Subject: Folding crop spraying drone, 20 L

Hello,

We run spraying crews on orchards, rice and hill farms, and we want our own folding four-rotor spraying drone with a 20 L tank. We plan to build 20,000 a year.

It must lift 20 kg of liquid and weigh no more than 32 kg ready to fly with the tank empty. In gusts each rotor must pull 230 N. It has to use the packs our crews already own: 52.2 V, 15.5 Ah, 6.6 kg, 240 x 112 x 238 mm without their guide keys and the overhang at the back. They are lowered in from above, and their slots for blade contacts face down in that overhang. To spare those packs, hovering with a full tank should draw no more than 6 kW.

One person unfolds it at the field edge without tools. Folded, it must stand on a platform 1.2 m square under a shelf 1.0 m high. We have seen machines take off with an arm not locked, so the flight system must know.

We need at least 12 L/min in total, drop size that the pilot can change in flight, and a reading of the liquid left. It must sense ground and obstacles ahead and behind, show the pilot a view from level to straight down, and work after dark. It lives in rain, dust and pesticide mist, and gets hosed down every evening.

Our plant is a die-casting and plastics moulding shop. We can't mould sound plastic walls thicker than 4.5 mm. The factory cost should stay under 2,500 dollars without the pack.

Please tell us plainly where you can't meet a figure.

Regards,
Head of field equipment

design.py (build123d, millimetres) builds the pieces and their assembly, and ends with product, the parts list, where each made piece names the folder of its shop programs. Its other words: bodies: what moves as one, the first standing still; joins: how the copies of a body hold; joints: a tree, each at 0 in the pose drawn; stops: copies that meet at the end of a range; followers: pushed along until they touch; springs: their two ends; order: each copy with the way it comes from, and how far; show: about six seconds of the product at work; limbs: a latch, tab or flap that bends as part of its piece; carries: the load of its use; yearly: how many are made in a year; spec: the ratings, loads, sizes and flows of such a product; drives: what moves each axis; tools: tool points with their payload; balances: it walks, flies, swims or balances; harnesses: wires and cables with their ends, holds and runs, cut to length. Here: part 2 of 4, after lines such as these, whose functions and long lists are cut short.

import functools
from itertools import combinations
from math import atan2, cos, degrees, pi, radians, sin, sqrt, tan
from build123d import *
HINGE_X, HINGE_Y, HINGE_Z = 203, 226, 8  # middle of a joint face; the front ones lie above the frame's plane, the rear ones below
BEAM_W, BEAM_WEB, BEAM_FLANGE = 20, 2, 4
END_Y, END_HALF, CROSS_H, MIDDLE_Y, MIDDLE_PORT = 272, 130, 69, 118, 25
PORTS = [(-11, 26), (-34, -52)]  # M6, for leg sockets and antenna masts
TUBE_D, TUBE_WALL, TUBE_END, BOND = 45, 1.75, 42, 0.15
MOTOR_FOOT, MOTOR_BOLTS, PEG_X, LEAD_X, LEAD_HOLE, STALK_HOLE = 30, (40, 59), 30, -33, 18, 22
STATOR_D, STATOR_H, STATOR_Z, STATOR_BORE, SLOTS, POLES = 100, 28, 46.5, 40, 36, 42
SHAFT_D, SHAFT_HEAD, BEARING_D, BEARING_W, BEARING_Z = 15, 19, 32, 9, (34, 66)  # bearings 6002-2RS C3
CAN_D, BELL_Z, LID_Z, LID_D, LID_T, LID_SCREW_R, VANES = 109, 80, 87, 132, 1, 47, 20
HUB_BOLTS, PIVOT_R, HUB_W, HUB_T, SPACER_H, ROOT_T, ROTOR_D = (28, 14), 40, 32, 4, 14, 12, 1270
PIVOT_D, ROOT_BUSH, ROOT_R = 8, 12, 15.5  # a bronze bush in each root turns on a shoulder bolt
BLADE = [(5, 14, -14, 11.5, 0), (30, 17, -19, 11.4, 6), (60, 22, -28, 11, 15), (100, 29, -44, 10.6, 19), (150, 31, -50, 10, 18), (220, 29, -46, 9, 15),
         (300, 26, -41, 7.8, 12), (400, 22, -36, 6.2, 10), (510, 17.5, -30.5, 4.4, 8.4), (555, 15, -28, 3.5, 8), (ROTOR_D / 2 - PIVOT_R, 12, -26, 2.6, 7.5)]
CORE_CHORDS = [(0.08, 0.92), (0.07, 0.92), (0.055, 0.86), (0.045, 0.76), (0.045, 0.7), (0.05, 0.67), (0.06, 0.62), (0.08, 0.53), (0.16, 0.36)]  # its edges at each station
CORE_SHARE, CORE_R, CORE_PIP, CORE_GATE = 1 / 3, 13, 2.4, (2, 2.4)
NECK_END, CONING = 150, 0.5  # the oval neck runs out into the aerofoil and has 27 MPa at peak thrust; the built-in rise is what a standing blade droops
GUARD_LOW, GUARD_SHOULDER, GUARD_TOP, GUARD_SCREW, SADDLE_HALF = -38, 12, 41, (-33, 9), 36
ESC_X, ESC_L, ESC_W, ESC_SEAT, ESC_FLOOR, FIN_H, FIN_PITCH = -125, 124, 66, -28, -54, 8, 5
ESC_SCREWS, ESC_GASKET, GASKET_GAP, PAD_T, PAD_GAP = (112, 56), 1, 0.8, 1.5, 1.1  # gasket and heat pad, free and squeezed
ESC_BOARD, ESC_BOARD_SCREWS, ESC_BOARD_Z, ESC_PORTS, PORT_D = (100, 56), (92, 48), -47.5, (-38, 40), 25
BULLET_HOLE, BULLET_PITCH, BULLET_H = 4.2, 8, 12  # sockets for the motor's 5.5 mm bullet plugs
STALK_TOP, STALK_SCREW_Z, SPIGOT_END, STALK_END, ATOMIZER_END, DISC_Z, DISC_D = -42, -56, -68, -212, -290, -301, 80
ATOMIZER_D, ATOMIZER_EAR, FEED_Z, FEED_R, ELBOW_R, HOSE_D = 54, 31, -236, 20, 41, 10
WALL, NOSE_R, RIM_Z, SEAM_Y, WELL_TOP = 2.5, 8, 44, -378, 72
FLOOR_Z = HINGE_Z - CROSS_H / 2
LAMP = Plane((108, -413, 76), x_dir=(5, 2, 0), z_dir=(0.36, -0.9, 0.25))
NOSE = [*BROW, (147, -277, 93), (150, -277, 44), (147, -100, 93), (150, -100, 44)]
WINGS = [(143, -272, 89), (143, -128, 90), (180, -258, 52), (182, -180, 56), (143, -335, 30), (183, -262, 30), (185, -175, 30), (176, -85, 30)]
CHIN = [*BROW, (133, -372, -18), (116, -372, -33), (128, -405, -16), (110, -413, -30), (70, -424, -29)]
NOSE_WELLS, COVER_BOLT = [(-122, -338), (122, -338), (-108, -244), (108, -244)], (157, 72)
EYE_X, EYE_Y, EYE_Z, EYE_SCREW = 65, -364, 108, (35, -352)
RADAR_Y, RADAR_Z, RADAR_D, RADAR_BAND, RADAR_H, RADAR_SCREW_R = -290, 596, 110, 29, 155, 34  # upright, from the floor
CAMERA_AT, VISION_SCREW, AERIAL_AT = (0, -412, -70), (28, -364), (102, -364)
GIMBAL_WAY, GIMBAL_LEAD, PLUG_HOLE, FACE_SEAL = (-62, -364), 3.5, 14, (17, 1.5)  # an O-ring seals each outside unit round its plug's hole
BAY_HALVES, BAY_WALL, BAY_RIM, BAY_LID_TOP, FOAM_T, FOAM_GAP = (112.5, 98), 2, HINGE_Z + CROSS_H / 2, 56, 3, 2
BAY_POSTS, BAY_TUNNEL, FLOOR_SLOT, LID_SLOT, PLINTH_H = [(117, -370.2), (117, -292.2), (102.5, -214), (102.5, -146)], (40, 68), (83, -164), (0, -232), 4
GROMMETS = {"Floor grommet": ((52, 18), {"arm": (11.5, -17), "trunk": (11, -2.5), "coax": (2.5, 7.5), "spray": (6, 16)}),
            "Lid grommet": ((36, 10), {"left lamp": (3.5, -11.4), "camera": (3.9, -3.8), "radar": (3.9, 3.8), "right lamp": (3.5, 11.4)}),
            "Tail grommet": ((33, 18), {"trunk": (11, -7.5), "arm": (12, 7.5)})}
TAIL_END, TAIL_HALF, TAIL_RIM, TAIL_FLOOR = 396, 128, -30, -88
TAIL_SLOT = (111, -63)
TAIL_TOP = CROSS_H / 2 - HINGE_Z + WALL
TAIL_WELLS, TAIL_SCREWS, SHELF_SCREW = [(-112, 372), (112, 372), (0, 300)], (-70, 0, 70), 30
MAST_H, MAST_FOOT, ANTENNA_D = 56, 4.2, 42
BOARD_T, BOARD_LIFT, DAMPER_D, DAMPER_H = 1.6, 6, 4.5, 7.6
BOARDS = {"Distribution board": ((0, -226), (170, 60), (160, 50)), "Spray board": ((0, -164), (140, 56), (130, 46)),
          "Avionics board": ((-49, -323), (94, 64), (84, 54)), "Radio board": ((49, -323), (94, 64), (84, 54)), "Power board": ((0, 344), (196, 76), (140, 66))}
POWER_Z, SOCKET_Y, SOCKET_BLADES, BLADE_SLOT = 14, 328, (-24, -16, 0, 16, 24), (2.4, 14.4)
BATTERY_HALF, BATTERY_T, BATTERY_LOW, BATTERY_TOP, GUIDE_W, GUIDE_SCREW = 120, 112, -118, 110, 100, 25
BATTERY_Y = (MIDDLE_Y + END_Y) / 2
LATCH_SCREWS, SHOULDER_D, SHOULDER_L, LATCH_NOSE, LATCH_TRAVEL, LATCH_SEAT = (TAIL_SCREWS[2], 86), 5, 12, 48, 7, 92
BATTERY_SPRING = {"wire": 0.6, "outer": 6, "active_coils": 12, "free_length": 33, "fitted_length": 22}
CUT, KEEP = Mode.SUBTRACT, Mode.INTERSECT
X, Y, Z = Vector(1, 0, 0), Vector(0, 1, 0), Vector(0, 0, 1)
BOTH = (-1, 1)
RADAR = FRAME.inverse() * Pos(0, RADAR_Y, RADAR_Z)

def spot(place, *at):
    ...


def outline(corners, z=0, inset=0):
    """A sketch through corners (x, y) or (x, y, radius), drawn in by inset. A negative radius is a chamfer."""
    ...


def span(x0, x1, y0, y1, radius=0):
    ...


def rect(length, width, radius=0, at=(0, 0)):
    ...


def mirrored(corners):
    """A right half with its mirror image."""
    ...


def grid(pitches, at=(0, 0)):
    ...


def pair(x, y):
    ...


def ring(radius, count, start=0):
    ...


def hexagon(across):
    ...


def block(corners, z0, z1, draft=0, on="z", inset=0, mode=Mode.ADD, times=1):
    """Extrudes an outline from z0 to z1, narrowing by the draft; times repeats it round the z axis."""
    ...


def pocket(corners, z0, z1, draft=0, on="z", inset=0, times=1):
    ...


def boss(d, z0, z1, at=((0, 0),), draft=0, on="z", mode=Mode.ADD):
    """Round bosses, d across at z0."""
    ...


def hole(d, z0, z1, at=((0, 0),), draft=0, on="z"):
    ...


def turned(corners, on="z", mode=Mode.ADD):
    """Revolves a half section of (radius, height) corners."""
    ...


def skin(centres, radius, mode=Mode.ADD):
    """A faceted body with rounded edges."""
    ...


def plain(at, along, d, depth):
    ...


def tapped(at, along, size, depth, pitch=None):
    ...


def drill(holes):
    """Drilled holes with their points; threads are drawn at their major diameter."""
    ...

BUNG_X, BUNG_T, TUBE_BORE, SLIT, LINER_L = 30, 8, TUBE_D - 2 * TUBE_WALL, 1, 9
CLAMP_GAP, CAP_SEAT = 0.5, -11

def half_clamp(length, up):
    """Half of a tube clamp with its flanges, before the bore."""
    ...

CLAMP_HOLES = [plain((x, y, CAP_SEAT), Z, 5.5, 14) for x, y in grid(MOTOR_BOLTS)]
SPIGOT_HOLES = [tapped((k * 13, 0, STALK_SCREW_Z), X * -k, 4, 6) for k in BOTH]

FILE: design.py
def mount_cap(spigot, cast=False):
    with BuildPart() as cap:
        half_clamp(56, -1)
        boss(12.5, -3, CAP_SEAT, grid(MOTOR_BOLTS), 2)
        for k in BOTH:
            block(rect(3.4, MOTOR_BOLTS[1], at=(k * MOTOR_BOLTS[0] / 2, 0)), -3, CAP_SEAT, 2)
        if spigot:
            boss(26.8, -18, SPIGOT_END, draft=1)
        hole(TUBE_D, -50, 50, on="x")
        hole(15.6, -15, SPIGOT_END - 1, draft=-1.1)
        hole(4.3, CAP_SEAT, 0, grid(MOTOR_BOLTS), -2.5)
        if not cast:
            drill(CLAMP_HOLES + SPIGOT_HOLES if spigot else CLAMP_HOLES)
    return cap.part


def make_front_mount_cap():
    return mount_cap(False)


def make_rear_mount_cap():
    return mount_cap(True)


def guard_body(inset):
    """The guard's outside, or what lies inset within it, on the +y side of its parting."""
    waist = [(-61.5, -6), (-60, 40, 5), (-28, 63, 45), (88, 63, 61), (90, -6)]
    collar = [(-61.5, -6), (-60.3, 31, 5), (-33, 57, 40), (55.5, 57, 54), (57.4, -6)]
    sections = [outline(waist, GUARD_LOW - 2, inset + 5), outline(waist, GUARD_LOW + 6, inset), outline(waist, GUARD_SHOULDER - inset / 3, inset), outline(collar, GUARD_TOP - 2 - inset / 3, inset),
                outline(collar, GUARD_TOP + 20 * inset, inset)]
    with BuildPart() as body:
        loft(sections, ruled=True)
        pocket([(-10, GUARD_LOW + inset - 0.2), (70, GUARD_LOW + inset + 1.5), (70, -60), (-10, -60)], -70, 100, on="x")
    return body.part


def guard_openings(mode):
    boss(TUBE_D + 0.4, -80, -56, on="x", mode=mode)
    boss(35, GUARD_LOW - 30, GUARD_LOW + 8, mode=mode)  # cooling air, drain and the way for a stalk


def guard_well(inset, mode):
    boss(9 + 2 * inset, SADDLE_HALF + 0.1 + WALL - inset, 70, [GUARD_SCREW], -1.5, on="y", mode=mode)


@functools.cache
def make_left_guard():
    with BuildPart() as guard:
        add(guard_body(0))
        with BuildPart(mode=CUT):
            add(guard_body(2))
            guard_well(2.5, CUT)
            pocket(span(34, 36.4, -42, 0.1 - TUBE_D / 2), 70, -1, 0.55, on="y")  # two ribs take knocks to the tube's end and the saddle
            pocket(span(34, 36.4, 3.4, 20), 70, 27, 0.55, on="y")
        guard_well(0, CUT)
        hole(4.5, SADDLE_HALF - 1, SADDLE_HALF + 5, [GUARD_SCREW], on="y")
        guard_openings(CUT)
        pocket(span(-80, 100, -20, 0), -60, 60)
    return guard.part


def make_right_guard():
    with BuildPart() as guard:
        add(make_left_guard().mirror(Plane.XZ))
    return guard.part


# ---- Rotor motor
BASE_HOLES = [tapped((x, y, MOTOR_FOOT), Z, 5, 13) for x, y in grid(MOTOR_BOLTS)]
BASE_D, BASE_RIM, HUB_TOP, BASE_BORE, BEARING_SEAT = 106, 44, BEARING_Z[1] + BEARING_W - 0.5, 28, BEARING_D - 0.02  # the lower seat is N7 and takes the thrust
FLOATING_SEAT, WAVE_H = BEARING_D + 0.01, 1.5  # the upper one is H6; its ring slides on a wave washer
BASE_VENTS = [[(24, -11, 3), (39, -25, 3), (49, 0, 30), (39, 25, 3), (24, 11, 3)], [(-8, 25, 3), (8, 25, 3), (13, 45, 3), (-13, 45, 3)]]


def make_stator_base(cast=False):
    s = 0.5 if cast else 0
    low, high = BEARING_Z[0] + BEARING_W, BEARING_Z[1] - WAVE_H
    r, free, seat, rim = BEARING_SEAT / 2, FLOATING_SEAT / 2, STATOR_BORE / 2 - 0.02, BASE_D / 2
    if cast:
        hub = [(seat + 1, STATOR_Z + s), (seat + 0.4, HUB_TOP + s), (r - 0.3, HUB_TOP + s), (r - 0.8, high + s), (BASE_BORE / 2 - 0.3, high + s), (BASE_BORE / 2 - 0.8, 55),
               (BASE_BORE / 2 - 0.3, low - s), (r - 0.9, low - s), (r - 0.3, MOTOR_FOOT - s)]
    else:
        hub = [(seat, STATOR_Z), (seat, HUB_TOP - 0.6), (seat - 0.6, HUB_TOP), (free + 0.5, HUB_TOP), (free, HUB_TOP - 0.5), (free, high), (BASE_BORE / 2, high), (BASE_BORE / 2, low), (r, low),
               (r, MOTOR_FOOT + 0.5), (r + 0.5, MOTOR_FOOT)]
    with BuildPart() as base:
        turned([(rim - 0.4 + 1.4 * s, MOTOR_FOOT - s), (rim - 0.4 + 0.6 * s, BASE_RIM), (rim - 2.2, BASE_RIM), (rim - 2.8, MOTOR_FOOT + 3, -0.8), (22.2, MOTOR_FOOT + 3, -0.8), (21.6, STATOR_Z + s), *hub])
        boss(11, MOTOR_FOOT + 2, MOTOR_FOOT + 10, grid(MOTOR_BOLTS), 3)
        for x, y in grid(MOTOR_BOLTS):
            block(span(21, rim - 2, -1.5, 1.5), MOTOR_FOOT + 2, MOTOR_FOOT + 9, 3, on=Plane((0, 0, 0), x_dir=(x, y, 0), z_dir=Z).location)
        hole(3.8, MOTOR_FOOT + 10, MOTOR_FOOT - 1, grid(MOTOR_BOLTS), 2)
        for vent in BASE_VENTS:
            pocket(vent, MOTOR_FOOT - 1, MOTOR_FOOT + 4, -5, times=2)
        if not cast:
            drill(BASE_HOLES)
    return base.part


def make_stator():
    top = STATOR_Z + STATOR_H
    tooth = [(37, -1.8), (48.5, -1.8), (48.5, -3.4), (STATOR_D / 2 - 0.1, -3.4), (STATOR_D / 2 - 0.1, 3.4), (48.5, 3.4), (48.5, 1.8), (37, 1.8)]
    with BuildPart() as stator:
        boss(76, STATOR_Z, top)
        pocket([(23.5, -7, 2), (30, -12, 2), (34, 0, 20), (30, 12, 2), (23.5, 7, 2)], STATOR_Z, top, times=6)
        hole(STATOR_BORE, STATOR_Z, top)
        block(tooth, STATOR_Z, top, times=SLOTS)
        block([(38.5, -3.1), (48, -3.9), (48, 3.9), (38.5, 3.1)], STATOR_Z - 3.5, top + 3.5, times=SLOTS)
    return stator.part


CAN_BORE, MAGNET_T = 105.4, 2.2


def make_magnet_ring():
    with BuildPart() as can:
        boss(CAN_D, STATOR_Z - 1.5, BELL_Z)
        hole(CAN_BORE, STATOR_Z - 2, BELL_Z)
        block(span(CAN_BORE / 2 - MAGNET_T, CAN_BORE / 2 + 0.5, -3.2, 3.2), STATOR_Z, STATOR_Z + STATOR_H, times=POLES)
    return can.part


LID_SCREWS = ring(LID_SCREW_R, 4, 45)
BELL_HOLES = [*(tapped((x, y, LID_Z), -Z, 4, 12) for x, y in grid(HUB_BOLTS)), *(tapped((x, y, LID_Z), -Z, 3, 9) for x, y in LID_SCREWS)]
BELL_NOSE, BELL_SPIGOT, FAN_D = BEARING_Z[1] + BEARING_W, 76.5, 116


def make_motor_bell(cast=False):
    """The rotor's end plate. Its vanes draw air up through the windings and throw it out under the lid."""
    s = 0.5 if cast else 0
    deck, spigot, r = BELL_Z + 2.5, CAN_BORE / 2 - 0.02, SHAFT_D / 2
    bore = [(r - 0.8, LID_Z + s), (r - 0.3, BELL_NOSE - s)] if cast else [(r, LID_Z), (r, BELL_NOSE + 0.4), (r + 0.4, BELL_NOSE)]
    with BuildPart() as bell:
        turned([*bore, (10 - s, BELL_NOSE - s), (11.6, BELL_NOSE + 1.6), (11.9, BELL_Z), (spigot - 2.8, BELL_Z), (spigot - 2.5, BELL_SPIGOT), (spigot + s, BELL_SPIGOT), (spigot + 1.5 * s, BELL_Z),
                (FAN_D / 2 - 0.2 + s, BELL_Z), (FAN_D / 2 - 0.2 + 0.6 * s, deck), (12, deck), (11.7, LID_Z + s)])
        pocket([(24, -5, 3), (41, -14, 3), (41, 14, 3), (24, 5, 3)], BELL_Z - 1, deck + 1, -5, times=4)
        block(span(44, FAN_D / 2 - 1, -1, 1), deck - 0.5, LID_Z + s, 3, on=Rot(0, 0, 45), times=VANES)
        block(span(11, 45, -1.6, 1.6), deck - 0.5, LID_Z + s, 3, on=Rot(0, 0, 45), times=4)
        boss(9, deck - 0.5, LID_Z + s, [*grid(HUB_BOLTS), *LID_SCREWS], 3)
        if not cast:
            drill(BELL_HOLES)
    return bell.part


SHAFT_END, SHAFT_SEAT, SHAFT_PRESS, SHAFT_TAP = BEARING_Z[0] + 0.3, SHAFT_D + 0.005, 0.04, 14  # seats k5; the shaft ends short, so its screw clamps the inner rings and their spacer


def make_motor_shaft():
    r, tight = SHAFT_SEAT / 2, (SHAFT_D + SHAFT_PRESS) / 2
    with BuildPart() as shaft:
        turned([(0, SHAFT_END), (r - 0.5, SHAFT_END), (r, SHAFT_END + 0.5), (r, BELL_NOSE + 0.5), (tight, BELL_NOSE + 1.5), (tight, LID_Z), (SHAFT_HEAD / 2, LID_Z),
                (SHAFT_HEAD / 2, LID_Z + 3.5), (SHAFT_HEAD / 2 - 0.5, LID_Z + 4), (0, LID_Z + 4)])
        drill([tapped((0, 0, SHAFT_END), Z, 6, SHAFT_TAP)])
    return shaft.part


LID_HOLES = [(SHAFT_HEAD + 0.2, [(0, 0)]), (4.5, grid(HUB_BOLTS)), (3.4, LID_SCREWS)]


def make_fan_lid():
    with BuildPart() as lid:
        boss(LID_D, 0, LID_T)
        for d, places in LID_HOLES:
            hole(d, 0, LID_T, places)
    return lid.part


# ---- Propeller
HUB_PLATE = mirrored([(22, -13, 30), (PIVOT_R - 4, -HUB_W / 2, 20), (PIVOT_R + HUB_W / 2, -HUB_W / 2, 15), (PIVOT_R + HUB_W / 2, HUB_W / 2, 15), (PIVOT_R - 4, HUB_W / 2, 20), (22, 13, 30)])
HUB_HOLES = [(4.3, grid(HUB_BOLTS)), (PIVOT_D + 0.1, pair(PIVOT_R, 0))]


def make_hub_plate():
    with BuildPart() as plate:
        block(HUB_PLATE, 0, HUB_T)
        for d, places in HUB_HOLES:
            hole(d, 0, HUB_T, places)
    return plate.part


SPACER_HOLES = [plain((x, y, SPACER_H), -Z, 4.8, SPACER_H + 3) for x, y in grid(HUB_BOLTS)]


def make_hub_spacer(cast=False):
    with BuildPart() as spacer:
        block(rect(38, 25, -3), 0, SPACER_H, 1.5)
        hole(SHAFT_HEAD + 0.5, 0, SPACER_H, draft=2.5)
        hole(4.6, 0, SPACER_H, grid(HUB_BOLTS), 2.2)
        if not cast:
            drill(SPACER_HOLES)
    return spacer.part


AEROFOIL = [(0, 0), (0.08, 0.66), (0.25, 1), (0.5, 0.7), (0.78, 0.24), (1, 0)]  # share of the chord, share of the thickness


def camber(station, part):
    """A point of a section's middle line, at this share of the chord from the leading edge."""
    x, lead, trail, _, pitch = station
    y, rise = lead + (trail - lead) * part, max(0, x - ROOT_R) * tan(radians(CONING))
    return Vector(x, y, rise + y * tan(radians(pitch)) + (lead - trail) * min(pitch, 8) / 50 * part * (1 - part))


def through(points):
    return Edge.make_spline(points, parameters=[part for part, _ in AEROFOIL])


def blade_section(station, chord=(0, 1), share=1, land=1):
    """An aerofoil over this part of the chord and share of the thickness; it turns oval toward the root."""
    oval, line = max(0, 1 - (station[0] / NECK_END) ** 2) ** 3, []
    for part, full in AEROFOIL:
        swell = (1 - oval) * full + oval * 2 * sqrt(part * (1 - part))
        line.append((camber(station, chord[0] + part * (chord[1] - chord[0])), land + (share * station[3] - land) * swell))
    upper, lower = ([p + Z * (k * thickness / 2) for p, thickness in line] for k in (1, -1))
    return Face(Wire([through(upper), Edge.make_line(upper[-1], lower[-1]), through(lower), Edge.make_line(lower[0], upper[0])]))


def root_disc(r, thickness):
    turned([(0, -thickness / 2), (r - thickness / 60, -thickness / 2), (r, 0), (r - thickness / 60, thickness / 2), (0, thickness / 2)])


@functools.cache
def whole_blade():
    with BuildPart(mode=Mode.PRIVATE) as blade:
        loft([blade_section(station) for station in BLADE])
        root_disc(ROOT_R, ROOT_T)
        hole(ROOT_BUSH, -ROOT_T, ROOT_T)
    return blade.part


@functools.cache
def core_blank():
    """Its pips hold it in the middle of the second mould, and key the skin."""
    with BuildPart(mode=Mode.PRIVATE) as core:
        loft([blade_section(station, chord, CORE_SHARE, 1.3) for station, chord in zip(BLADE, CORE_CHORDS)], ruled=True)
        root_disc(CORE_R, CORE_SHARE * ROOT_T)
        for station, parts in zip(BLADE[3:8:2], [(0.15, 0.5), (0.15, 0.5), (0.2, 0.42)]):
            for pip in (camber(station, part) for part in parts):
                for k in BOTH:
                    boss(CORE_PIP, pip.Z, pip.Z + k * ROOT_T, [(pip.X + k * CORE_PIP, pip.Y)], 1.5)
    return core.part


@functools.cache
def make_anticlockwise_core():
    with BuildPart() as core:
        add(core_blank())
        add(whole_blade(), mode=KEEP)
    return core.part


def core_gate_mark(mode):
    block(rect(CORE_GATE[0] + 0.2, CORE_GATE[1] + 0.2), 1 - CORE_R, -CORE_R - 0.1, on="x", mode=mode)


@functools.cache
def make_anticlockwise_blade():
    with BuildPart() as blade:
        add(whole_blade())
        add(core_blank(), mode=CUT)
        core_gate_mark(CUT)
    return blade.part


def make_clockwise_core():
    with BuildPart() as core:
        add(make_anticlockwise_core().mirror(Plane.XZ))
    return core.part


def make_clockwise_blade():
    with BuildPart() as blade:
        add(make_anticlockwise_blade().mirror(Plane.XZ))
    return blade.part


HUB_H = SPACER_H + 2 * HUB_T


def make_blade_bolt():
    """Its shoulder runs through both plates, so the nut can't crush the washers."""
    with BuildPart() as bolt:
        add(screw("ISO7380", PIVOT_D, HUB_T))
        boss(PIVOT_D - 0.02, 0, -HUB_H)
        boss(6, 0, -HUB_H - 11)
    return bolt.part


# ---- Speed controller, with x from its middle
CARRIER_R = 24.6
CARRIER = mirrored([(ESC_W / 2, ESC_SEAT, 1), (ESC_W / 2, ESC_SEAT + 4, 1), (CARRIER_R, ESC_SEAT + 7, 3), (CARRIER_R, CARRIER_R, CARRIER_R)])
CARRIER_VOIDS = [[(k * 22.4, ESC_SEAT + 2.2, 1), (k * 22.4, -11.5, 1), (k * 9.5, ESC_SEAT + 2.2, 1)] for k in BOTH]
CARRIER_HOLES = [*(tapped((x, y, ESC_SEAT), Z, 3, 8) for x, y in grid(ESC_SCREWS)), *(plain((x, 0, ESC_SEAT), Z, PORT_D, 20) for x in ESC_PORTS)]


def make_controller_carrier():
    with BuildPart() as carrier:
        block(CARRIER, -ESC_L / 2, ESC_L / 2, on="x")
        hole(TUBE_D + 2 * BOND, -ESC_L / 2, ESC_L / 2, on="x")
        for void in CARRIER_VOIDS:
            pocket(void, -ESC_L / 2, ESC_L / 2, on="x")
        drill(CARRIER_HOLES)
    return carrier.part


SINK_RIM = ESC_SEAT - GASKET_GAP
SINK_ROOM = mirrored([(52, -30.5, -1.2), (52, -23.5, -2.3), (59.5, -23.5, -1.2), (59.5, 23.5, -1.2), (52, 23.5, -2.3), (52, 30.5, -1.2)])
SINK_HOLES = [*(plain((x, y, SINK_RIM), -Z, 3.4, 28) for x, y in grid(ESC_SCREWS)), *(tapped((x, y, ESC_BOARD_Z), -Z, 3, 5.5) for x, y in grid(ESC_BOARD_SCREWS))]
HEAT_PAD, HEAT_PAD_X = (42, 52), 12  # 6 W/m K, under the transistors and shunts


def make_controller_sink(cast=False):
    with BuildPart() as sink:
        block(rect(ESC_L, ESC_W, 5), SINK_RIM, ESC_FLOOR, 1.2)
        boss(5, SINK_RIM, ESC_FLOOR + 4, [(-30, k * (ESC_W / 2 - 1.2)) for k in BOTH], 1.2)
        pocket(SINK_ROOM, SINK_RIM, ESC_FLOOR + 2, 2)
        block(rect(*HEAT_PAD, 2, (HEAT_PAD_X, 0)), ESC_BOARD_Z - PAD_GAP, ESC_FLOOR + 1, -4)
        for k in range(-9, 10):
            block(rect(2.1, ESC_W - 3, -0.6, (k * FIN_PITCH, 0)), ESC_FLOOR + 0.5, ESC_FLOOR - FIN_H, 3)
        boss(7, ESC_BOARD_Z, ESC_FLOOR + 1, grid(ESC_BOARD_SCREWS), -3)
        boss(7.2, ESC_FLOOR + 0.5, ESC_FLOOR - 3, grid(ESC_BOARD_SCREWS), 3)
        if not cast:
            drill(SINK_HOLES)
    return sink.part


GASKET_WINDOW = rect(101, 52, 4)


def make_controller_gasket():
    with BuildPart() as gasket:
        block(rect(ESC_L, ESC_W, 5), 0, ESC_GASKET)
        pocket(GASKET_WINDOW, 0, ESC_GASKET)
        hole(3.4, 0, ESC_GASKET, grid(ESC_SCREWS))
    return gasket.part


def make_heat_pad():
    with BuildPart() as pad:
        block(rect(*HEAT_PAD, 2), 0, PAD_T)
    return pad.part


def board(size, screws, d=3.2):
    with BuildPart() as laminate:
        block(rect(*size, 3), 0, BOARD_T)
        hole(d, 0, BOARD_T, grid(screws))
    return laminate.part


def make_controller_board():
    with BuildPart() as laminate:
        add(board(ESC_BOARD, ESC_BOARD_SCREWS))
        hole(BULLET_HOLE, 0, BOARD_T, [(ESC_PORTS[1], k * BULLET_PITCH) for k in (-1, 0, 1)])
    return laminate.part


# ---- Atomizer; +x is the side of the hose
STALK = [(STALK_TOP, 16, 16.5, 14), (-72, 16.6, 17.1, 14.6), (-88, 21, 22, 17), (-185, 26, 47.5, 12), (STALK_END, ATOMIZER_D / 2, 49, 13)]  # z, radius, reach and radius of the hose's bulge
STALK_HOLES = [plain((0, k * 16.5, STALK_SCREW_Z), Y * -k, 4.5, 7) for k in BOTH]


def egg(z, radius, reach, small, inset=0):
    """A circle drawn out toward a smaller one."""
    centre = reach - small
    c = (radius - small) / centre
    radius, small, s = radius - inset, small - inset, sqrt(1 - c * c)
    a, b, d, e = (radius * c, radius * s, z), (radius * c, -radius * s, z), (centre + small * c, -small * s, z), (centre + small * c, small * s, z)
    return Face(Wire([Edge.make_three_point_arc(a, (-radius, 0, z), b), Edge.make_line(b, d), Edge.make_three_point_arc(d, (centre + small, 0, z), e), Edge.make_line(e, a)]))


EARS = [(0, k * ATOMIZER_EAR) for k in BOTH]


def make_stalk(moulded=False):
    with BuildPart() as stalk:
        loft([egg(*row) for row in STALK], ruled=True)
        block(rect(8, 2 * ATOMIZER_EAR + 8, 3.9), STALK_END, STALK_END + 9, 1)
        loft([egg(*row, inset=2.2) for row in STALK[1:]], ruled=True, mode=CUT)
        hole(26.1, STALK_TOP, SPIGOT_END, draft=1)
        hole(21, SPIGOT_END, STALK[1][0] - 1, draft=1)
        hole(2.4, STALK_END, STALK_END + 7.6, EARS, 0.5)
        if not moulded:
            drill(STALK_HOLES)
    return stalk.part


FEED_FACE, FEED_THREAD, SPINNER_SCREWS = 31.5, 8, [(0, -9.5), (0, 9.5)]
HOUSING_HOLES = [{**tapped((FEED_FACE, 0, FEED_Z), -X, 8, FEED_THREAD + 1.5, 1), "depth": FEED_FACE - FEED_R}]


def inlet_core(mode):
    boss(6.6, FEED_FACE + 1, ATOMIZER_D / 2 - 2.4, [(0, FEED_Z)], 1, on="x", mode=mode)


def make_atomizer_housing(moulded=False):
    r = ATOMIZER_D / 2
    with BuildPart() as housing:
        turned([(3.5, ATOMIZER_END), (r - 1.4, ATOMIZER_END, -1.5), (r, STALK_END), (r - WALL, STALK_END), (r - WALL - 1.35, ATOMIZER_END + WALL, -0.7), (3.5, ATOMIZER_END + WALL)])
        for k in BOTH:
            block(span(-4, 4, k * (r - 1.5), k * (ATOMIZER_EAR + 4), 2), STALK_END, STALK_END - WALL, 1)
        block([(14.5, -6.5, -1), (r - 2.4, -6.5), (r - 1.55, 0), (r - 2.4, 6.5), (14.5, 6.5, -1)], ATOMIZER_END + 2, FEED_Z + 7, 0.55)  # feed pipe
        boss(15.4, r - 2.5, FEED_FACE, [(0, FEED_Z)], 2, on="x")
        inlet_core(CUT)
        hole(6.8, ATOMIZER_END, FEED_Z + 4, [(FEED_R, 0)], 0.55)
        hole(3.4, ATOMIZER_END, ATOMIZER_END + WALL, SPINNER_SCREWS)
        hole(3.2, STALK_END, STALK_END - WALL, EARS)
        if not moulded:
            drill(HOUSING_HOLES)
    return housing.part


DISC_HUB, DISC_TEETH, SPINNER_H = 8, 5, 42
SHAFT_FLAT = span(2, 4, -3, 3)


def make_atomizer_disc():
    with BuildPart() as disc:
        turned([(0, 0), (DISC_D / 2, 0), (DISC_D / 2 - 0.1, 2), (5.2, 2, 1), (5, DISC_HUB), (0, DISC_HUB)])
        block(span(14, 34, -0.6, 0.6), 1.5, 4.5, 1, times=18)
        block(span(36.5, 39.3, -0.8, 0.8), 1.5, DISC_TEETH, 1, times=36)
        with BuildPart(mode=CUT):
            boss(5.1, 0, DISC_HUB)
            pocket(SHAFT_FLAT, 0, DISC_HUB, inset=0.05)
    return disc.part


def make_disc_ring():
    """Welded on the outer teeth, it closes the slots that the spray leaves by."""
    return washer(DISC_D - 12, DISC_D, 1.5)


def make_atomizer_motor():
    with BuildPart() as motor:
        turned([(2.55, 0), (14, 0), (14, SPINNER_H, -1.5), (0, SPINNER_H), (0, 30), (2.55, 30)])
        hole(3, 0, 6, SPINNER_SCREWS)
        round_jack("Atomizer motor", 8)
    return motor.part


def make_atomizer_spindle():
    low = DISC_Z - ATOMIZER_END - WALL
    with BuildPart() as spindle:
        boss(5, 29.9, low + 0.3)
        pocket(SHAFT_FLAT, low, low + DISC_HUB)
        boss(4, low + 0.3, low - 6)
    return spindle.part


def make_feed_elbow():
    with BuildPart() as elbow:
        boss(8, FEED_FACE - FEED_THREAD, FEED_FACE, on="x")
        boss(12, FEED_FACE, ELBOW_R, on="x")
        boss(18, -7, 20, [(ELBOW_R, 0)])
        hole(5.5, 20, ELBOW_R, on="x")
        hole(6.5, -3, 20, [(ELBOW_R, 0)])
        hole(HOSE_D + 0.2, 3, 20, [(ELBOW_R, 0)])
    return elbow.part

# ---- Sockets of bought units: the middle of the mouth and the way out
SOCKETS = {"Front radar": ((0, 0, 0), -Z), "Rear radar": ((0, 0, 0), Z), "Upper stereo camera": ((-20, EYE_Y + 18, 82), Y), "Lower stereo camera": ((0, VISION_SCREW[1], FLOOR_Z - WALL), Z),
           "lamp": ((0, 0, -10), -Z), "Left pump": ((-108, -30, 0), -Y), "Right pump": ((108, -30, 0), -Y), "Valve": ((0, -3, -34), -Y), "Flow meter": ((0, -22, -38), -Y),
           "Load cell": ((58, 0, 5.5), X), "Atomizer motor": ((-5, 0, SPINNER_H), Z)}
SEAL_GROOVE = 1.1


def jack(name):
    """Takes a JST GH 4 plug, inside the groove of a face seal."""
    at, out = SOCKETS[name]
    mouth, (bore, cord) = Plane(at, x_dir=X, z_dir=out).location, FACE_SEAL
    pocket(rect(6.5, 4.5), 0, -3.2, on=mouth)
    turned(span(bore / 2, bore / 2 + 1.4 * cord, -SEAL_GROOVE, 0), on=mouth, mode=CUT)


def round_jack(name, size):
    """Takes an M5 or M8 sensor plug, IEC 61076-2."""
    mouth = Plane(SOCKETS[name][0], z_dir=SOCKETS[name][1]).location
    boss(size + 4, 0, -size - 3, on=mouth)
    hole(size, 0, -size + 0.5, on=mouth)


# ---- Nose, in the frame's coordinates
TANK_NOTCH = mirrored([(79, -190, 14), (230, -36), (230, 0)])
EYE_FRONT = [(EYE_Y - 1, 85), (EYE_Y + 0.5, EYE_Z + 14), (EYE_Y + 20, EYE_Z + 14), (EYE_Y + 62, 85)]
RADAR_SCREWS = ring(RADAR_SCREW_R, 3, 90)


@functools.cache
def nose_body(inset):
    """The nose shell's outside, or what lies inset within it: a sunken deck between two ridges, wings over the hinges, the radar's plinth and two eyes."""
    with BuildPart() as body:
        skin(NOSE, NOSE_R - inset)
        skin(WINGS, NOSE_R - inset)
        pocket(span(-86, 86, -368, -150, 12), 103 - inset, 96 - inset, 45, inset=-0.4 * inset)
        loft([outline(mirrored([(70, -374, 16), (66, -209, 60)]), 90 - inset, inset), RADAR * outline(rect(116, 116, 56), -inset, inset)], ruled=True)
        for x, _ in pair(EYE_X, 0):
            with BuildPart():
                block([(x - 12.5, 84), (x + 12.5, 84), (x + 10.6, EYE_Z + 11, 10.5), (x - 10.6, EYE_Z + 11, 10.5)], EYE_Y - 5, EYE_Y + 70, on="y", inset=inset)
                block(EYE_FRONT, x - 20, x + 20, on="x", inset=inset, mode=KEEP)
        pocket(TANK_NOTCH, 15, 130, -1, inset=-inset)
    return body.part


COVER_EAR = mirrored([(COVER_BOLT[0] + 5, SEAM_Y - 3), (COVER_BOLT[0] + 5, SEAM_Y + 7, 2)])
SHELL_HOLES = [*(plain((k * EYE_X, EYE_Y - 1, EYE_Z), Y, 13, 9) for k in BOTH), *(plain((k * COVER_BOLT[0], SEAM_Y, COVER_BOLT[1]), Y, 2.8, 10) for k in BOTH)]


def lid_arch(mode):
    block(span(-BAY_HALVES[1] - 5, BAY_HALVES[1] + 5, -205, -155), RIM_Z - 1, BAY_LID_TOP + 1.5, 3, mode=mode)


def make_nose_shell(moulded=False):
    with BuildPart() as shell:
        add(nose_body(0))
        block(COVER_EAR, RIM_Z, COVER_BOLT[1] + 5, 0.6)
        with BuildPart(mode=CUT):
            add(nose_body(WALL))
            hole(7, WELL_TOP, 120, NOSE_WELLS, -0.6)
            hole(6, 88, 125, pair(*EYE_SCREW), -0.6)
        block([(SEAM_Y, RIM_Z), (0, RIM_Z), (0, 140), (SEAM_Y + 1, 140)], -250, 250, on="x", mode=KEEP)
        for wells, top in ((NOSE_WELLS[:2], 94.5), (NOSE_WELLS[2:], 99)):
            hole(2.9, WELL_TOP, top, wells, 0.5)
        hole(2.4, 88, 98, pair(*EYE_SCREW), 0.5)
        hole(5.2, 88, 125, [tuple(spot(RADAR, x, y, -1))[:2] for x, y in RADAR_SCREWS])
        hole(22, 88, 125, [tuple(RADAR.position)[:2]])
        lid_arch(CUT)
        if not moulded:
            drill(SHELL_HOLES)
    return shell.part


CHIN_NOTCH = mirrored([(64, 9, 12), (104, -50)])
COVER_HOLES = [plain((k * p.X, p.Y, p.Z), (-k * LAMP.z_dir.X, -LAMP.z_dir.Y, -LAMP.z_dir.Z), d, 7) for k in BOTH
               for p, d in ((LAMP.from_local_coords((0, 0, NOSE_R)), 10.2), (LAMP.from_local_coords((-22, 0, NOSE_R)), 4.2))]


@functools.cache
def cover_body(inset):
    with BuildPart() as body:
        skin(CHIN, NOSE_R - inset)
        pocket(CHIN_NOTCH, -360, -450, -1.2, on="y", inset=-inset)
    return body.part


def make_front_cover(moulded=False):
    with BuildPart() as cover:
        add(cover_body(0))
        block(rect(2 * COVER_BOLT[0] + 11, 12, 5, (0, COVER_BOLT[1])), SEAM_Y, SEAM_Y - 3, 1, on="y")
        add(cover_body(WALL), mode=CUT)
        pocket(span(-200, 200, SEAM_Y, 0), -100, 150)
        hole(3.8, SEAM_Y, SEAM_Y - 3, pair(*COVER_BOLT), on="y")
        if not moulded:
            drill(COVER_HOLES)
    return cover.part


def lamp(side):
    """A sealed twin floodlight; +x is outboard on the right one."""
    with BuildPart() as unit:
        block([(side * x, y, r) for x, y, r in [(-33, -17, 9), (32, -17, 9), (32, 12, 10), (-33, 16, 12)]], 0, 4, 12)
        hole(21, 4, 1.5, pair(16.5, -1), 25)
        for x, y in pair(16.5, -1):
            turned([(0, 1), (7.5, 1), (7.5, 6, 4.5), (0, 6)], on=Pos(x, y))
        boss(10, 0, -10)
        boss(4, 0, -4, [(-side * 22, 0)])
        round_jack("lamp", 5)
    return unit.part


def make_left_lamp():
    return lamp(-1)


def make_right_lamp():
    return lamp(1)


BELLY_BACK, BELLY_HALF = -END_Y - BEAM_W / 2 - 2, 118
BAY_ENDS = [(SEAM_Y + 0.8, -286.6), (-260.5, -131)]
BAYS = [mirrored([(half, front), (half, back, radius)]) for half, (front, back), radius in zip(BAY_HALVES, BAY_ENDS, (0, 6))]
BAY_SCREWS, BRIDGE_SCREWS = [at for post in BAY_POSTS for at in pair(*post)], pair(SHELF_SCREW, -END_Y)
BELLY_SCREWS = [*((x, -END_Y) for x in TAIL_SCREWS), *((x, -MIDDLE_Y) for x in TAIL_SCREWS[::2])]
NOSE_BOARD_SCREWS = [at for name, (middle, _, screws) in BOARDS.items() if name != "Power board" for at in grid(screws, middle)]


def belly_tub(inset, mode=Mode.ADD):
    loft([outline(mirrored([(139, SEAM_Y + 1.6, 4), (144, -270)]), FLOOR_Z - WALL + inset, inset), outline(mirrored([(151.5, SEAM_Y + 0.2, 4), (158, -270)]), RIM_Z, inset)], ruled=True, mode=mode)


def belly_openings(mode):
    """The tub is open toward the end beam, and its front wall ends with the bays' rims."""
    block([(BELLY_BACK, FLOOR_Z), (BELLY_BACK - 1.5, RIM_Z + 1), (-260, RIM_Z + 1), (-260, FLOOR_Z)], -200, 200, on="x", mode=mode)
    block(mirrored([(130, BAY_RIM), (131, RIM_Z + 1)]), SEAM_Y - 30, SEAM_Y + 8, on="y", mode=mode)


def slot(name):
    length, width = GROMMETS[name][0]
    return rect(length, width, width / 2 - 0.5)


def buttresses(inset, mode):
    """Hollow, on the bays' flanks: under the lid's screws, and out to the shell's wells."""
    foot = FLOOR_Z - WALL * (inset > 0)
    for half, posts, well in zip(BAY_HALVES, (BAY_POSTS[:2], BAY_POSTS[2:]), NOSE_WELLS[1::2]):
        for k in BOTH:
            for x, y in posts:
                block(span(k * (half - 2), k * (x + 6), y - 6.1, y + 6.1), foot, BAY_RIM - 2 * inset, 0.55, inset=inset, mode=mode)
            block(span(k * (half - 2), k * (well[0] + 2), well[1] - 8.6, well[1] + 8.6), foot, BAY_RIM - 2 - inset, 1, inset=inset, mode=mode)


def make_nose_belly():
    low, seat = FLOOR_Z - WALL, BAY_RIM + FOAM_GAP
    with BuildPart() as belly:
        belly_tub(0)
        belly_tub(WALL, CUT)
        belly_openings(CUT)
        pocket(span(-200, 200, BELLY_BACK, -260), low, FLOOR_Z)
        block(span(-BELLY_HALF, BELLY_HALF, BELLY_BACK - 10, BEAM_W / 2 - MIDDLE_Y - 2, 6), FLOOR_Z, low)
        with BuildPart():
            for bay in BAYS:
                block(bay, BAY_RIM, FLOOR_Z, -0.55)
            pocket(span(-200, 200, SEAM_Y - 5, SEAM_Y + 2), low, RIM_Z)
        buttresses(0, Mode.ADD)
        for bay in BAYS:
            pocket(bay, BAY_RIM, FLOOR_Z, 0.55, inset=BAY_WALL)
        boss(5.6, BAY_RIM, seat, BAY_SCREWS, 2)  # the lid is screwed down on these, which sets the gasket's squeeze
        hole(2.4, seat, seat - 7, BAY_SCREWS, 0.5)
        boss(17, FLOOR_Z, WELL_TOP, NOSE_WELLS, 1)
        for x, y in NOSE_WELLS[2:]:
            block(span(x - 1.4, x + 1.4, BEAM_W / 2 - END_Y + 0.1, y - 5), FLOOR_Z, RIM_Z - 4, 0.55)  # props the nose against the back of the end beam
        buttresses(BAY_WALL, CUT)
        hole(12.4, low, WELL_TOP - WALL, NOSE_WELLS, 1)
        hole(3.8, WELL_TOP - WALL, WELL_TOP, NOSE_WELLS)
        boss(6.4, FLOOR_Z, FLOOR_Z + BOARD_LIFT, NOSE_BOARD_SCREWS, 1)
        hole(2.4, FLOOR_Z + BOARD_LIFT, FLOOR_Z - 1, NOSE_BOARD_SCREWS, 0.5)
        hole(4.5, low, FLOOR_Z, [*BELLY_SCREWS, *pair(*VISION_SCREW)])
        hole(6.3, low, FLOOR_Z, [*pair(*AERIAL_AT), *pair(130, SEAM_Y + 10)])  # the outer pair drains the tub
        hole(PLUG_HOLE, low, FLOOR_Z, [(0, VISION_SCREW[1]), GIMBAL_WAY])
        for at in pair(*FLOOR_SLOT):
            pocket(slot("Floor grommet"), low, FLOOR_Z, on=Pos(at) * Rot(0, 0, 90))
    return belly.part


def bay_plan(margin, ears=False):
    """Both bays and the bridge between them, so much wider than their rims; with or without the ears for the screws."""
    flanks = []
    for half, posts in zip(BAY_HALVES, (BAY_POSTS[:2], BAY_POSTS[2:])):
        flanks.append([corner for x, y in posts if ears for corner in ((half + margin, y - 6), (x + 6, y - 6, 4), (x + 6, y + 6, 4), (half + margin, y + 6))])
    wide, narrow = (half + margin for half in BAY_HALVES)
    return mirrored([(wide, BAY_ENDS[0][0] - margin, 2.1 + margin / 6), *flanks[0], (wide, -END_Y - 7 + 0.4 * margin), (narrow, -END_Y + 7 + 0.4 * margin), *flanks[1], (narrow, BAY_ENDS[1][1] + margin, 6 + margin)])


BAY_WINDOWS = [span(3.2 - half, half - 3.2, front + 3.2, back - 3.2, 3) for half, (front, back) in zip(BAY_HALVES, BAY_ENDS)]
BAY_GASKET_HOLES = [(5.8, BAY_SCREWS), (7.4, BRIDGE_SCREWS)]


def make_bay_gasket():
    with BuildPart() as gasket:
        block(bay_plan(1.5, ears=True), 0, FOAM_T)
        for window in BAY_WINDOWS:
            pocket(window, 0, FOAM_T)
        for d, places in BAY_GASKET_HOLES:
            hole(d, 0, FOAM_T, places)
    return gasket.part


def lid_room(inset, mode=Mode.ADD):
    """The lid's pan and the plinth that keeps its grommet above running water, or what lies inset within them."""
    block(bay_plan(-inset), BAY_RIM + FOAM_GAP, BAY_LID_TOP - inset, 2, mode=mode)
    block(rect(52, 26, 12, LID_SLOT), BAY_LID_TOP - BAY_WALL, BAY_LID_TOP + PLINTH_H - inset * WALL / BAY_WALL, 5, inset=inset, mode=mode)


def make_bay_lid():
    seat, under = BAY_RIM + FOAM_GAP, BAY_LID_TOP - BAY_WALL
    (front, fore), (aft, back) = BAY_ENDS
    with BuildPart() as lid:
        block(bay_plan(1.5, ears=True), seat, seat + WALL, 1)
        lid_room(0)
        lid_room(BAY_WALL, CUT)
        for half, y, rim in zip(BAY_HALVES, (front + 5.5, back - 5.5), (fore - 1, aft + 1)):
            block(rect(2 * half - 12, 1.8, at=(0, y)), under, under - 28, 0.6)  # stiffens the long edges
            for x0, x1 in ((1.2 - half, -BAY_TUNNEL[1]), (-BAY_TUNNEL[0], BAY_TUNNEL[0]), (BAY_TUNNEL[1], half - 1.2)):
                block(span(x0, x1, rim - 0.9, rim + 0.9), under, seat, 0.6)  # presses the gasket on the inner rims, beside the leads
        boss(11, under, seat, BRIDGE_SCREWS, 1)
        boss(7.2, seat, BAY_RIM, BRIDGE_SCREWS, 1)
        hole(4.5, BAY_RIM, BAY_LID_TOP, BRIDGE_SCREWS, 0.5)
        hole(3.2, seat, seat + WALL, BAY_SCREWS)
        pocket(slot("Lid grommet"), under, BAY_LID_TOP + PLINTH_H, on=Pos(LID_SLOT))
    return lid.part


def grommet(name):
    """Opens like a peg round the leads once their plugs are through the slot, which then squeezes it shut. z is 0 on the wall's outer face."""
    ways = GROMMETS[name][1].values()
    with BuildPart() as part:
        block(slot(name), 0, -2, 3, inset=-3)
        block(slot(name), 0, WALL, inset=-SLIT / 2 - 0.2)
        block(slot(name), WALL, WALL + 2, 35, inset=-1.5)
        for d, x in ways:
            hole(d, -2, WALL + 2, [(x, 0)])
        pocket(span(min(x for _, x in ways), 50, -SLIT / 2, SLIT / 2), -2, WALL + 2)
    return part.part


def make_floor_grommet():
    return grommet("Floor grommet")


def make_lid_grommet():
    return grommet("Lid grommet")


def make_tail_grommet():
    return grommet("Tail grommet")


def make_radar_base():
    r = RADAR_D / 2
    with BuildPart() as base:
        turned([(10, 0), (r, 0, -0.7), (r + 1, RADAR_BAND), (r - 2.1, RADAR_BAND), (r - 2.3, RADAR_BAND + 5), (r - 3.8, RADAR_BAND + 5), (r - 4.8, 2.5, -1), (10.2, 2.5)])
        hole(4.8, 2.5, 0, RADAR_SCREWS, 4)
    return base.part


def make_radome():
    r = RADAR_D / 2
    with BuildPart() as radome:
        turned([(r + 0.5, RADAR_BAND), (r - 1.2, RADAR_H - 1, 6), (0, RADAR_H), (0, RADAR_H - WALL), (r - 1.2 - WALL, RADAR_H - 1 - WALL, -2.2), (r + 0.5 - WALL, RADAR_BAND)])
    return radome.part


def make_front_radar():
    with BuildPart() as radar:
        boss(84, 0, 12)
        block(rect(78, 22, 3), 12, 135)
        for k in range(-3, 4):
            block(rect(2, 12, at=(10 * k, 16)), 12, 128)
        hole(4, 0, 9, RADAR_SCREWS)
        round_jack("Front radar", 5)
    return radar.part


def make_upper_stereo_camera():
    with BuildPart() as camera:
        block(span(-EYE_X - 7, EYE_X + 7, EYE_Y + 5, EYE_Y + 18, 2), 76, 88)
        for x, _ in pair(EYE_X, 0):
            block([(x - 7, 86), (x + 7, 86), (x + 7, EYE_Z + 7, 6.9), (x - 7, EYE_Z + 7, 6.9)], EYE_Y + 5, EYE_Y + 18, on="y")
        boss(13.6, EYE_Y + 5, EYE_Y + 3, pair(EYE_X, EYE_Z), on="y")
        hole(3.2, 76, 88, pair(*EYE_SCREW))
        hole(6.5, 76, 85.5, pair(*EYE_SCREW))
        round_jack("Upper stereo camera", 5)
    return camera.part


VISION_LOW, YOKE_SCREWS = -47, [(-30, 0), (10, 0)]


def make_lower_stereo_camera():
    top = FLOOR_Z - WALL
    with BuildPart() as camera:
        block(span(-41, 41, -428, -350, 5), VISION_LOW, top)
        block(span(-41, 41, -420, SEAM_Y - 3, 4), top, 4, 2)
        block(span(-424, -402, -45, -25, 7), -74, 74, on="x")
        for x, y in pair(62, -415):
            turned([(0, 0), (10, 0), (10, 14, 1), (6.5, 14), (6, 12), (0, 13)], on=Pos(x, y, -35) * Rot(125, 0, 0))
        hole(4, top, top - 9, pair(*VISION_SCREW))
        hole(3, VISION_LOW, VISION_LOW + 7, [(x, CAMERA_AT[1]) for x, _ in YOKE_SCREWS])
        jack("Lower stereo camera")
        pocket(rect(10, 7, 1.5, (-24, -37)), -428, -427, on="y")
        hole(4, -428, -427, [(34, -40), (-34, -42)], on="y")
        boss(4.5, -423, -425, pair(47, -35), 15, on="y")
    return camera.part


YOKE_TOP, YOKE_L, YOKE_T, YOKE_LEFT = VISION_LOW - CAMERA_AT[2], 34, 2.5, -42
YOKE = [(YOKE_LEFT, -13, 1), (YOKE_LEFT + YOKE_T, -13, 1), (YOKE_LEFT + YOKE_T, YOKE_TOP - YOKE_T, 1.5), (20.5, YOKE_TOP - YOKE_T, 1.5), (20.5, -15, 0.9), (22.5, -15, 0.9), (22.5, YOKE_TOP, 3), (YOKE_LEFT, YOKE_TOP, 3)]
TILT_SCREWS = pair(8, 0)
YOKE_HOLES = [*(plain((x, y, YOKE_TOP), -Z, 3.4, 5) for x, y in YOKE_SCREWS), *(plain((YOKE_LEFT, y, z), X, 3.4, 5) for y, z in TILT_SCREWS)]


def make_camera_yoke():
    with BuildPart() as yoke:
        block(YOKE, -YOKE_L / 2, YOKE_L / 2, on="y")
        drill(YOKE_HOLES)
    return yoke.part


def make_tilt_motor():
    with BuildPart() as motor:
        boss(27, YOKE_LEFT + YOKE_T, -25, on="x")
        hole(8.06, -25, -34, on="x")
        hole(3, YOKE_LEFT, -34, TILT_SCREWS, on="x")
    return motor.part


def make_pilot_camera():
    with BuildPart() as camera:
        turned([(0, -33.9), (4, -33.9), (4, -24.9), (12, -24.9), (12, -17), (17, -17, 4), (17, 17, 8), (0, 17)], on="x")
        turned([(0, 0), (12, 0), (11, 21, 1), (7.5, 21), (7, 19), (0, 20.5)], on="y")
    return camera.part


def make_link_aerial():
    with BuildPart() as aerial:
        turned([(0, 9), (3, 9), (3, 0), (6, 0), (6, -8), (4.8, -12), (4.4, -76, 3), (0, -76)])
    return aerial.part


# ---- Tail
TAIL = mirrored([(TAIL_HALF, END_Y - 30), (TAIL_HALF, TAIL_END, 16)])
TAIL_FRONT = END_Y + BEAM_W / 2 + 4
POWER_SCREWS = grid(BOARDS["Power board"][2], BOARDS["Power board"][0])
SOCKET_BODY, SOCKET_FLANGE_SIZE, SOCKET_SCREW, SOCKET_EARS = rect(64, 22, 3), (116, 32), 52, TAIL_TOP - WALL - GASKET_GAP - POWER_Z
REAR_RADAR_Y, REAR_RADAR_SCREW, SHELF_Z = 345, 40, -HINGE_Z - CROSS_H / 2


def tail_mouth(mode):
    block([(200, TAIL_RIM - 1), (TAIL_FRONT + 1, TAIL_RIM - 1), (TAIL_FRONT, TAIL_TOP - WALL), (END_Y - 9, TAIL_TOP - WALL), (END_Y - 9, 60), (200, 60)], -150, 150, on="x", mode=mode)


def make_tail_housing():
    under = TAIL_TOP - WALL
    with BuildPart() as housing:
        block(TAIL, TAIL_RIM, TAIL_TOP, 1.5)
        fillet(housing.edges().group_by(Axis.Z)[-1], 2.4)
        pocket(TAIL, TAIL_RIM, under, 1.5, inset=WALL)
        block(span(2.4 - TAIL_HALF, TAIL_HALF - 2.4, TAIL_FRONT - 1, TAIL_FRONT + 3.3), TAIL_RIM, under, -0.55)
        tail_mouth(CUT)
        boss(6.6, under, POWER_Z, POWER_SCREWS, 1)
        boss(7.6, under, POWER_Z - 2, TAIL_WELLS, 1)
        hole(2.4, POWER_Z, under, POWER_SCREWS, 0.5)
        hole(2.9, POWER_Z - 2, under, TAIL_WELLS, 0.5)
        for x, _ in pair(SOCKET_SCREW + 11, 0):
            block(span(x - 0.9, x + 0.9, TAIL_FRONT + 1, TAIL_END - 2), under, under - 8, 0.55)  # ribs beside the socket, and tabs that enter the cover
            block(span(x - 1.2, x + 1.2, TAIL_END - 10, TAIL_END - 2.3), under, TAIL_RIM - 5, 0.55)
            block(span(x - 1.2, x + 1.2, TAIL_END - 6, TAIL_END - 1.7), under, TAIL_RIM, 0.55)
        hole(4.5, under, TAIL_TOP, [*((x, END_Y) for x in TAIL_SCREWS[:2]), *pair(SOCKET_SCREW, SOCKET_Y)])
        hole(SHOULDER_D + 0.3, under, TAIL_TOP, [(x, END_Y) for x in LATCH_SCREWS])
        block(span(LATCH_LUG, LATCH_LUG + 3, END_Y - 3, END_Y + 3), TAIL_TOP, TAIL_TOP + 6.2, 0.6)  # seat of the latch's spring
        pocket(SOCKET_BODY, under, TAIL_TOP, on=Pos(0, SOCKET_Y), inset=-0.4)
    return housing.part


def tail_pan(inset=0):
    return mirrored([(TAIL_HALF - inset, TAIL_FRONT + 1 + inset, 4 - inset), (TAIL_HALF - inset, TAIL_END - inset, 16 - inset)])


def tail_slot(side):
    """On the outside of the cover's front wall: x is upward and z inward."""
    return Pos(side * TAIL_SLOT[0], TAIL_FRONT + 1, COVER_RIM) * Rot(1.5, 0, 0) * Plane((0, 0, TAIL_SLOT[1] - COVER_RIM), x_dir=Z, z_dir=Y).location


def tail_way(side, mode):
    block(slot("Tail grommet"), -80, WALL + 1, on=tail_slot(side) * Rot(0, -1.5, 0), mode=mode)


COVER_RIM, TAIL_GASKET = TAIL_RIM - FOAM_GAP, (-0.3, 2.75)


def make_tail_cover():
    with BuildPart() as cover:
        block(tail_pan(), COVER_RIM, TAIL_FLOOR, 1.5)
        fillet(cover.edges().group_by(Axis.Z)[0], 2.4)
        pocket(tail_pan(), COVER_RIM, TAIL_FLOOR + WALL, 1.5, inset=WALL)
        block(span(-44, 44, END_Y - 8, TAIL_FRONT + 3, -1), SHELF_Z, SHELF_Z - WALL)  # screwed under the end beam, so that housing and cover carry as one box
        block(span(-44, 44, TAIL_FRONT + 0.6, TAIL_FRONT + 2), SHELF_Z, COVER_RIM, 1)
        hole(4.5, SHELF_Z, SHELF_Z - WALL, pair(SHELF_SCREW, END_Y))
        for side in BOTH:
            block(rect(1.8, TAIL_END - TAIL_FRONT - 5, at=(side * SHELF_SCREW, (TAIL_FRONT + TAIL_END + 1) / 2)), TAIL_FLOOR + WALL, TAIL_FLOOR + 28, 0.55)
            tail_way(side, CUT)
        boss(15, TAIL_FLOOR + WALL, POWER_Z - 2, TAIL_WELLS, 0.7)
        hole(10.6, TAIL_FLOOR, POWER_Z - 2 - WALL, TAIL_WELLS, 0.7)
        hole(3.8, POWER_Z - 2 - WALL, POWER_Z, TAIL_WELLS)
        hole(4.5, TAIL_FLOOR, TAIL_FLOOR + WALL, pair(REAR_RADAR_SCREW, REAR_RADAR_Y))
        hole(PLUG_HOLE, TAIL_FLOOR, TAIL_FLOOR + WALL, [(0, REAR_RADAR_Y)])
    return cover.part


def make_tail_gasket():
    with BuildPart() as gasket:
        block(tail_pan(TAIL_GASKET[0]), 0, FOAM_T)
        pocket(tail_pan(TAIL_GASKET[1]), 0, FOAM_T)
    return gasket.part


def make_socket_gasket():
    with BuildPart() as gasket:
        block(rect(*SOCKET_FLANGE_SIZE, 6), 0, ESC_GASKET)
        pocket(SOCKET_BODY, 0, ESC_GASKET)
        hole(4.5, 0, ESC_GASKET, pair(SOCKET_SCREW, 0))
    return gasket.part


def make_rear_radar():
    with BuildPart() as radar:
        block(rect(112, 72, 12), 0, -42, 6)
        fillet(radar.edges().group_by(Axis.Z)[0], 6)
        hole(4, 0, -9, pair(REAR_RADAR_SCREW, 0))
        jack("Rear radar")
    return radar.part


def make_battery_socket():
    top = TAIL_TOP - POWER_Z
    with BuildPart() as socket:
        block(SOCKET_BODY, 0, top)
        block(rect(*SOCKET_FLANGE_SIZE, 6), SOCKET_EARS, SOCKET_EARS - 7)
        hole(4, SOCKET_EARS, SOCKET_EARS - 7, pair(SOCKET_SCREW, 0))
        for x in SOCKET_BLADES:
            block(rect(2, 14, at=(x, 0)), top, top + 16)
    return socket.part


def make_distribution_board():
    return board(*BOARDS["Distribution board"][1:])


def make_spray_board():
    return board(*BOARDS["Spray board"][1:])


def make_avionics_board():
    return board(*BOARDS["Avionics board"][1:], DAMPER_D)


def make_radio_board():
    return board(*BOARDS["Radio board"][1:])


def make_power_board():
    middle, size, screws = BOARDS["Power board"]
    with BuildPart() as laminate:
        add(board(size, screws))
        for x in SOCKET_BLADES:
            pocket(rect(*BLADE_SLOT, BLADE_SLOT[0] / 2, (x, SOCKET_Y - middle[1])), 0, BOARD_T)
    return laminate.part


PORT_PITCH = (Vector(PORTS[0]) - Vector(PORTS[1])).length


def make_antenna_mast():
    with BuildPart() as mast:
        block(mirrored([(0, -24, 22), (PORT_PITCH / 2 + 8, -7, 6), (PORT_PITCH / 2 + 8, 7, 6), (0, 24, 22)]), 0, MAST_FOOT, 1)
        turned([(0, 2), (17, 2), (15, MAST_H, -1.2), (0, MAST_H)])
        hole(29, 0, MAST_H - WALL, draft=1.6)
        hole(10.2, MAST_H - WALL, MAST_H)
        hole(6.6, 0, MAST_FOOT, pair(PORT_PITCH / 2, 0))
    return mast.part


def make_satellite_antenna():
    with BuildPart() as antenna:
        turned([(0, -10), (5, -10), (5, 0), (ANTENNA_D / 2, 0, 2), (ANTENNA_D / 2 - 1, 38, 5), (0, 39)])
    return antenna.part


# ---- Battery
GUIDE_FLOOR, GUIDE_RAIL, GUIDE_RIB, GUIDE_SEAT, KEY_T = 2.5, 10, 5.3, 28, BATTERY_T + 11
BATTERY_LEDGE, LATCH_LIFT, LATCH_H = TAIL_TOP + 5, 5.3, SHOULDER_L - WALL - 0.25


def make_battery_guide():
    """Rails and ribs leave the pack's key 0.3 of play; it stands on the middle block of both guides. y is downward."""
    end = CROSS_H / 2 - 2
    with BuildPart() as guide:
        block(rect(GUIDE_W, CROSS_H, 3), 0, GUIDE_FLOOR, 1)
        for k in BOTH:
            block([(k * 45, end), (k * 48.5, end), (k * 48.5, -end), (k * 47, -end), (k * 45, 8 - end)], 1, GUIDE_RAIL + 0.7, 1)
            for x in (17, 38):
                block([(-end, 2), (end, 2), (end - 1, GUIDE_RIB), (10 - end, GUIDE_RIB)], k * x - 1.2, k * x + 1.2, on="x")
        block(span(-11, 11, -GUIDE_SEAT, 0, 1), 1, GUIDE_RAIL + 0.5, 1)
        pocket(span(-8.5, 8.5, 3.5 - GUIDE_SEAT, 5, 1), GUIDE_RAIL + 0.5, GUIDE_FLOOR, 1)
        hole(4.5, 0, GUIDE_FLOOR, pair(GUIDE_SCREW, 0))
    return guide.part


def make_battery():
    back = BATTERY_Y + BATTERY_T / 2
    with BuildPart() as battery:
        block(rect(2 * BATTERY_HALF, BATTERY_T, 14, (0, BATTERY_Y)), BATTERY_LOW, BATTERY_TOP)
        chamfer(battery.edges().group_by(Axis.Z)[0] + battery.edges().group_by(Axis.Z)[-1], 4)
        pocket(rect(130, 76, 10, (0, BATTERY_Y)), BATTERY_TOP, BATTERY_TOP - 42, 5)
        block(rect(24, 14, 5, (BATTERY_Y, BATTERY_TOP - 7.5)), -70, 70, on="x")
        for k in BOTH:
            block(span(k * 68, k * 115, BATTERY_Y - 48, BATTERY_Y + 50, 10), BATTERY_TOP, BATTERY_TOP + 10, 30)
            for y in range(-32, 33, 16):
                pocket(rect(7, 150, 3, (BATTERY_Y + y, -15)), k * (BATTERY_HALF - 3), k * BATTERY_HALF, on="x")  # cooling flutes
        block(rect(89.4, KEY_T, 2, (0, BATTERY_Y)), BATTERY_LOW + 6, BATTERY_TOP - 20)  # keys that run in the guides
        for k in BOTH:
            pocket(span(-12, 12, BATTERY_Y + k * BATTERY_T / 2, BATTERY_Y + k * KEY_T), BATTERY_LOW, GUIDE_SEAT - HINGE_Z)
        block([(back - 5, TAIL_TOP + 4), (END_Y + 12, TAIL_TOP + 4), (END_Y + 12, TAIL_TOP + 0.5), (SOCKET_Y + 17, TAIL_TOP + 0.5), (SOCKET_Y + 15, 56, 6), (back - 5, 88)], -44, 44, on="x")  # the plug's overhang
        ledge = LATCH_NOSE + LATCH_TRAVEL - 1
        block([(40, TAIL_TOP + 0.5), (ledge, TAIL_TOP + 0.5, 2), (ledge, BATTERY_LEDGE), (40, BATTERY_LEDGE)], back - 5, END_Y + 24, on="y")  # the latch's ledge
        for x in SOCKET_BLADES:
            pocket(rect(2, 15, at=(x, SOCKET_Y)), TAIL_TOP, TAIL_TOP + 18)  # floating spring contacts, drawn as slots
        boss(12, BATTERY_TOP, BATTERY_TOP + 1.5, [(0, back - 11)])
    return battery.part


LATCH_LUG = LATCH_SEAT + BATTERY_SPRING["fitted_length"]


def latch_cores(mode):
    reach = SHOULDER_D / 2 + 0.15
    block(span(LATCH_SCREWS[0] - LATCH_TRAVEL - reach, LATCH_SCREWS[1] + reach - 0.15, -reach, reach, 2.4), LATCH_H, 0, -0.6, mode=mode)
    block(span(LATCH_NOSE + 3, LATCH_NOSE + 9.2, -2.6, 2.6), 22, 0, -0.6, mode=mode)
    block(span(LATCH_SEAT - 0.06, LATCH_LUG + 10, -3.6, 3.6), 0, BATTERY_SPRING["outer"] + 0.7, 0.6, mode=mode)


def make_battery_latch():
    """A sprung bolt. The pack's ledge pushes its ramp aside, and it clicks over the ledge; z is 0 on the tail."""
    x = LATCH_NOSE
    with BuildPart() as latch:
        block([(x + 6.6, 0), (LATCH_LUG + 4, 0), (LATCH_LUG + 3.8, LATCH_H, 1), (x + 9, LATCH_H), (x + 8.8, 21, 1), (x + 6.8, 21, 1), (x, LATCH_LIFT + 1), (x, LATCH_LIFT), (x + 6.5, LATCH_LIFT)], -8, 8, on="y")
        with BuildPart(mode=KEEP):
            for z in (0, 22):
                block(span(x - 5, LATCH_LUG + 10, -7, 7), LATCH_LIFT, z, 1)
        latch_cores(CUT)
    return latch.part


def make_battery_spring():
    return coil(BATTERY_SPRING)


def make_shoulder_screw():
    """z is 0 at the shoulder."""
    with BuildPart() as part:
        boss(4, 0, -8)
        boss(SHOULDER_D, 0, SHOULDER_L)
        boss(9, SHOULDER_L, SHOULDER_L + 4)
        pocket(hexagon(2.5), SHOULDER_L + 4, SHOULDER_L + 1.5)
    return part.part
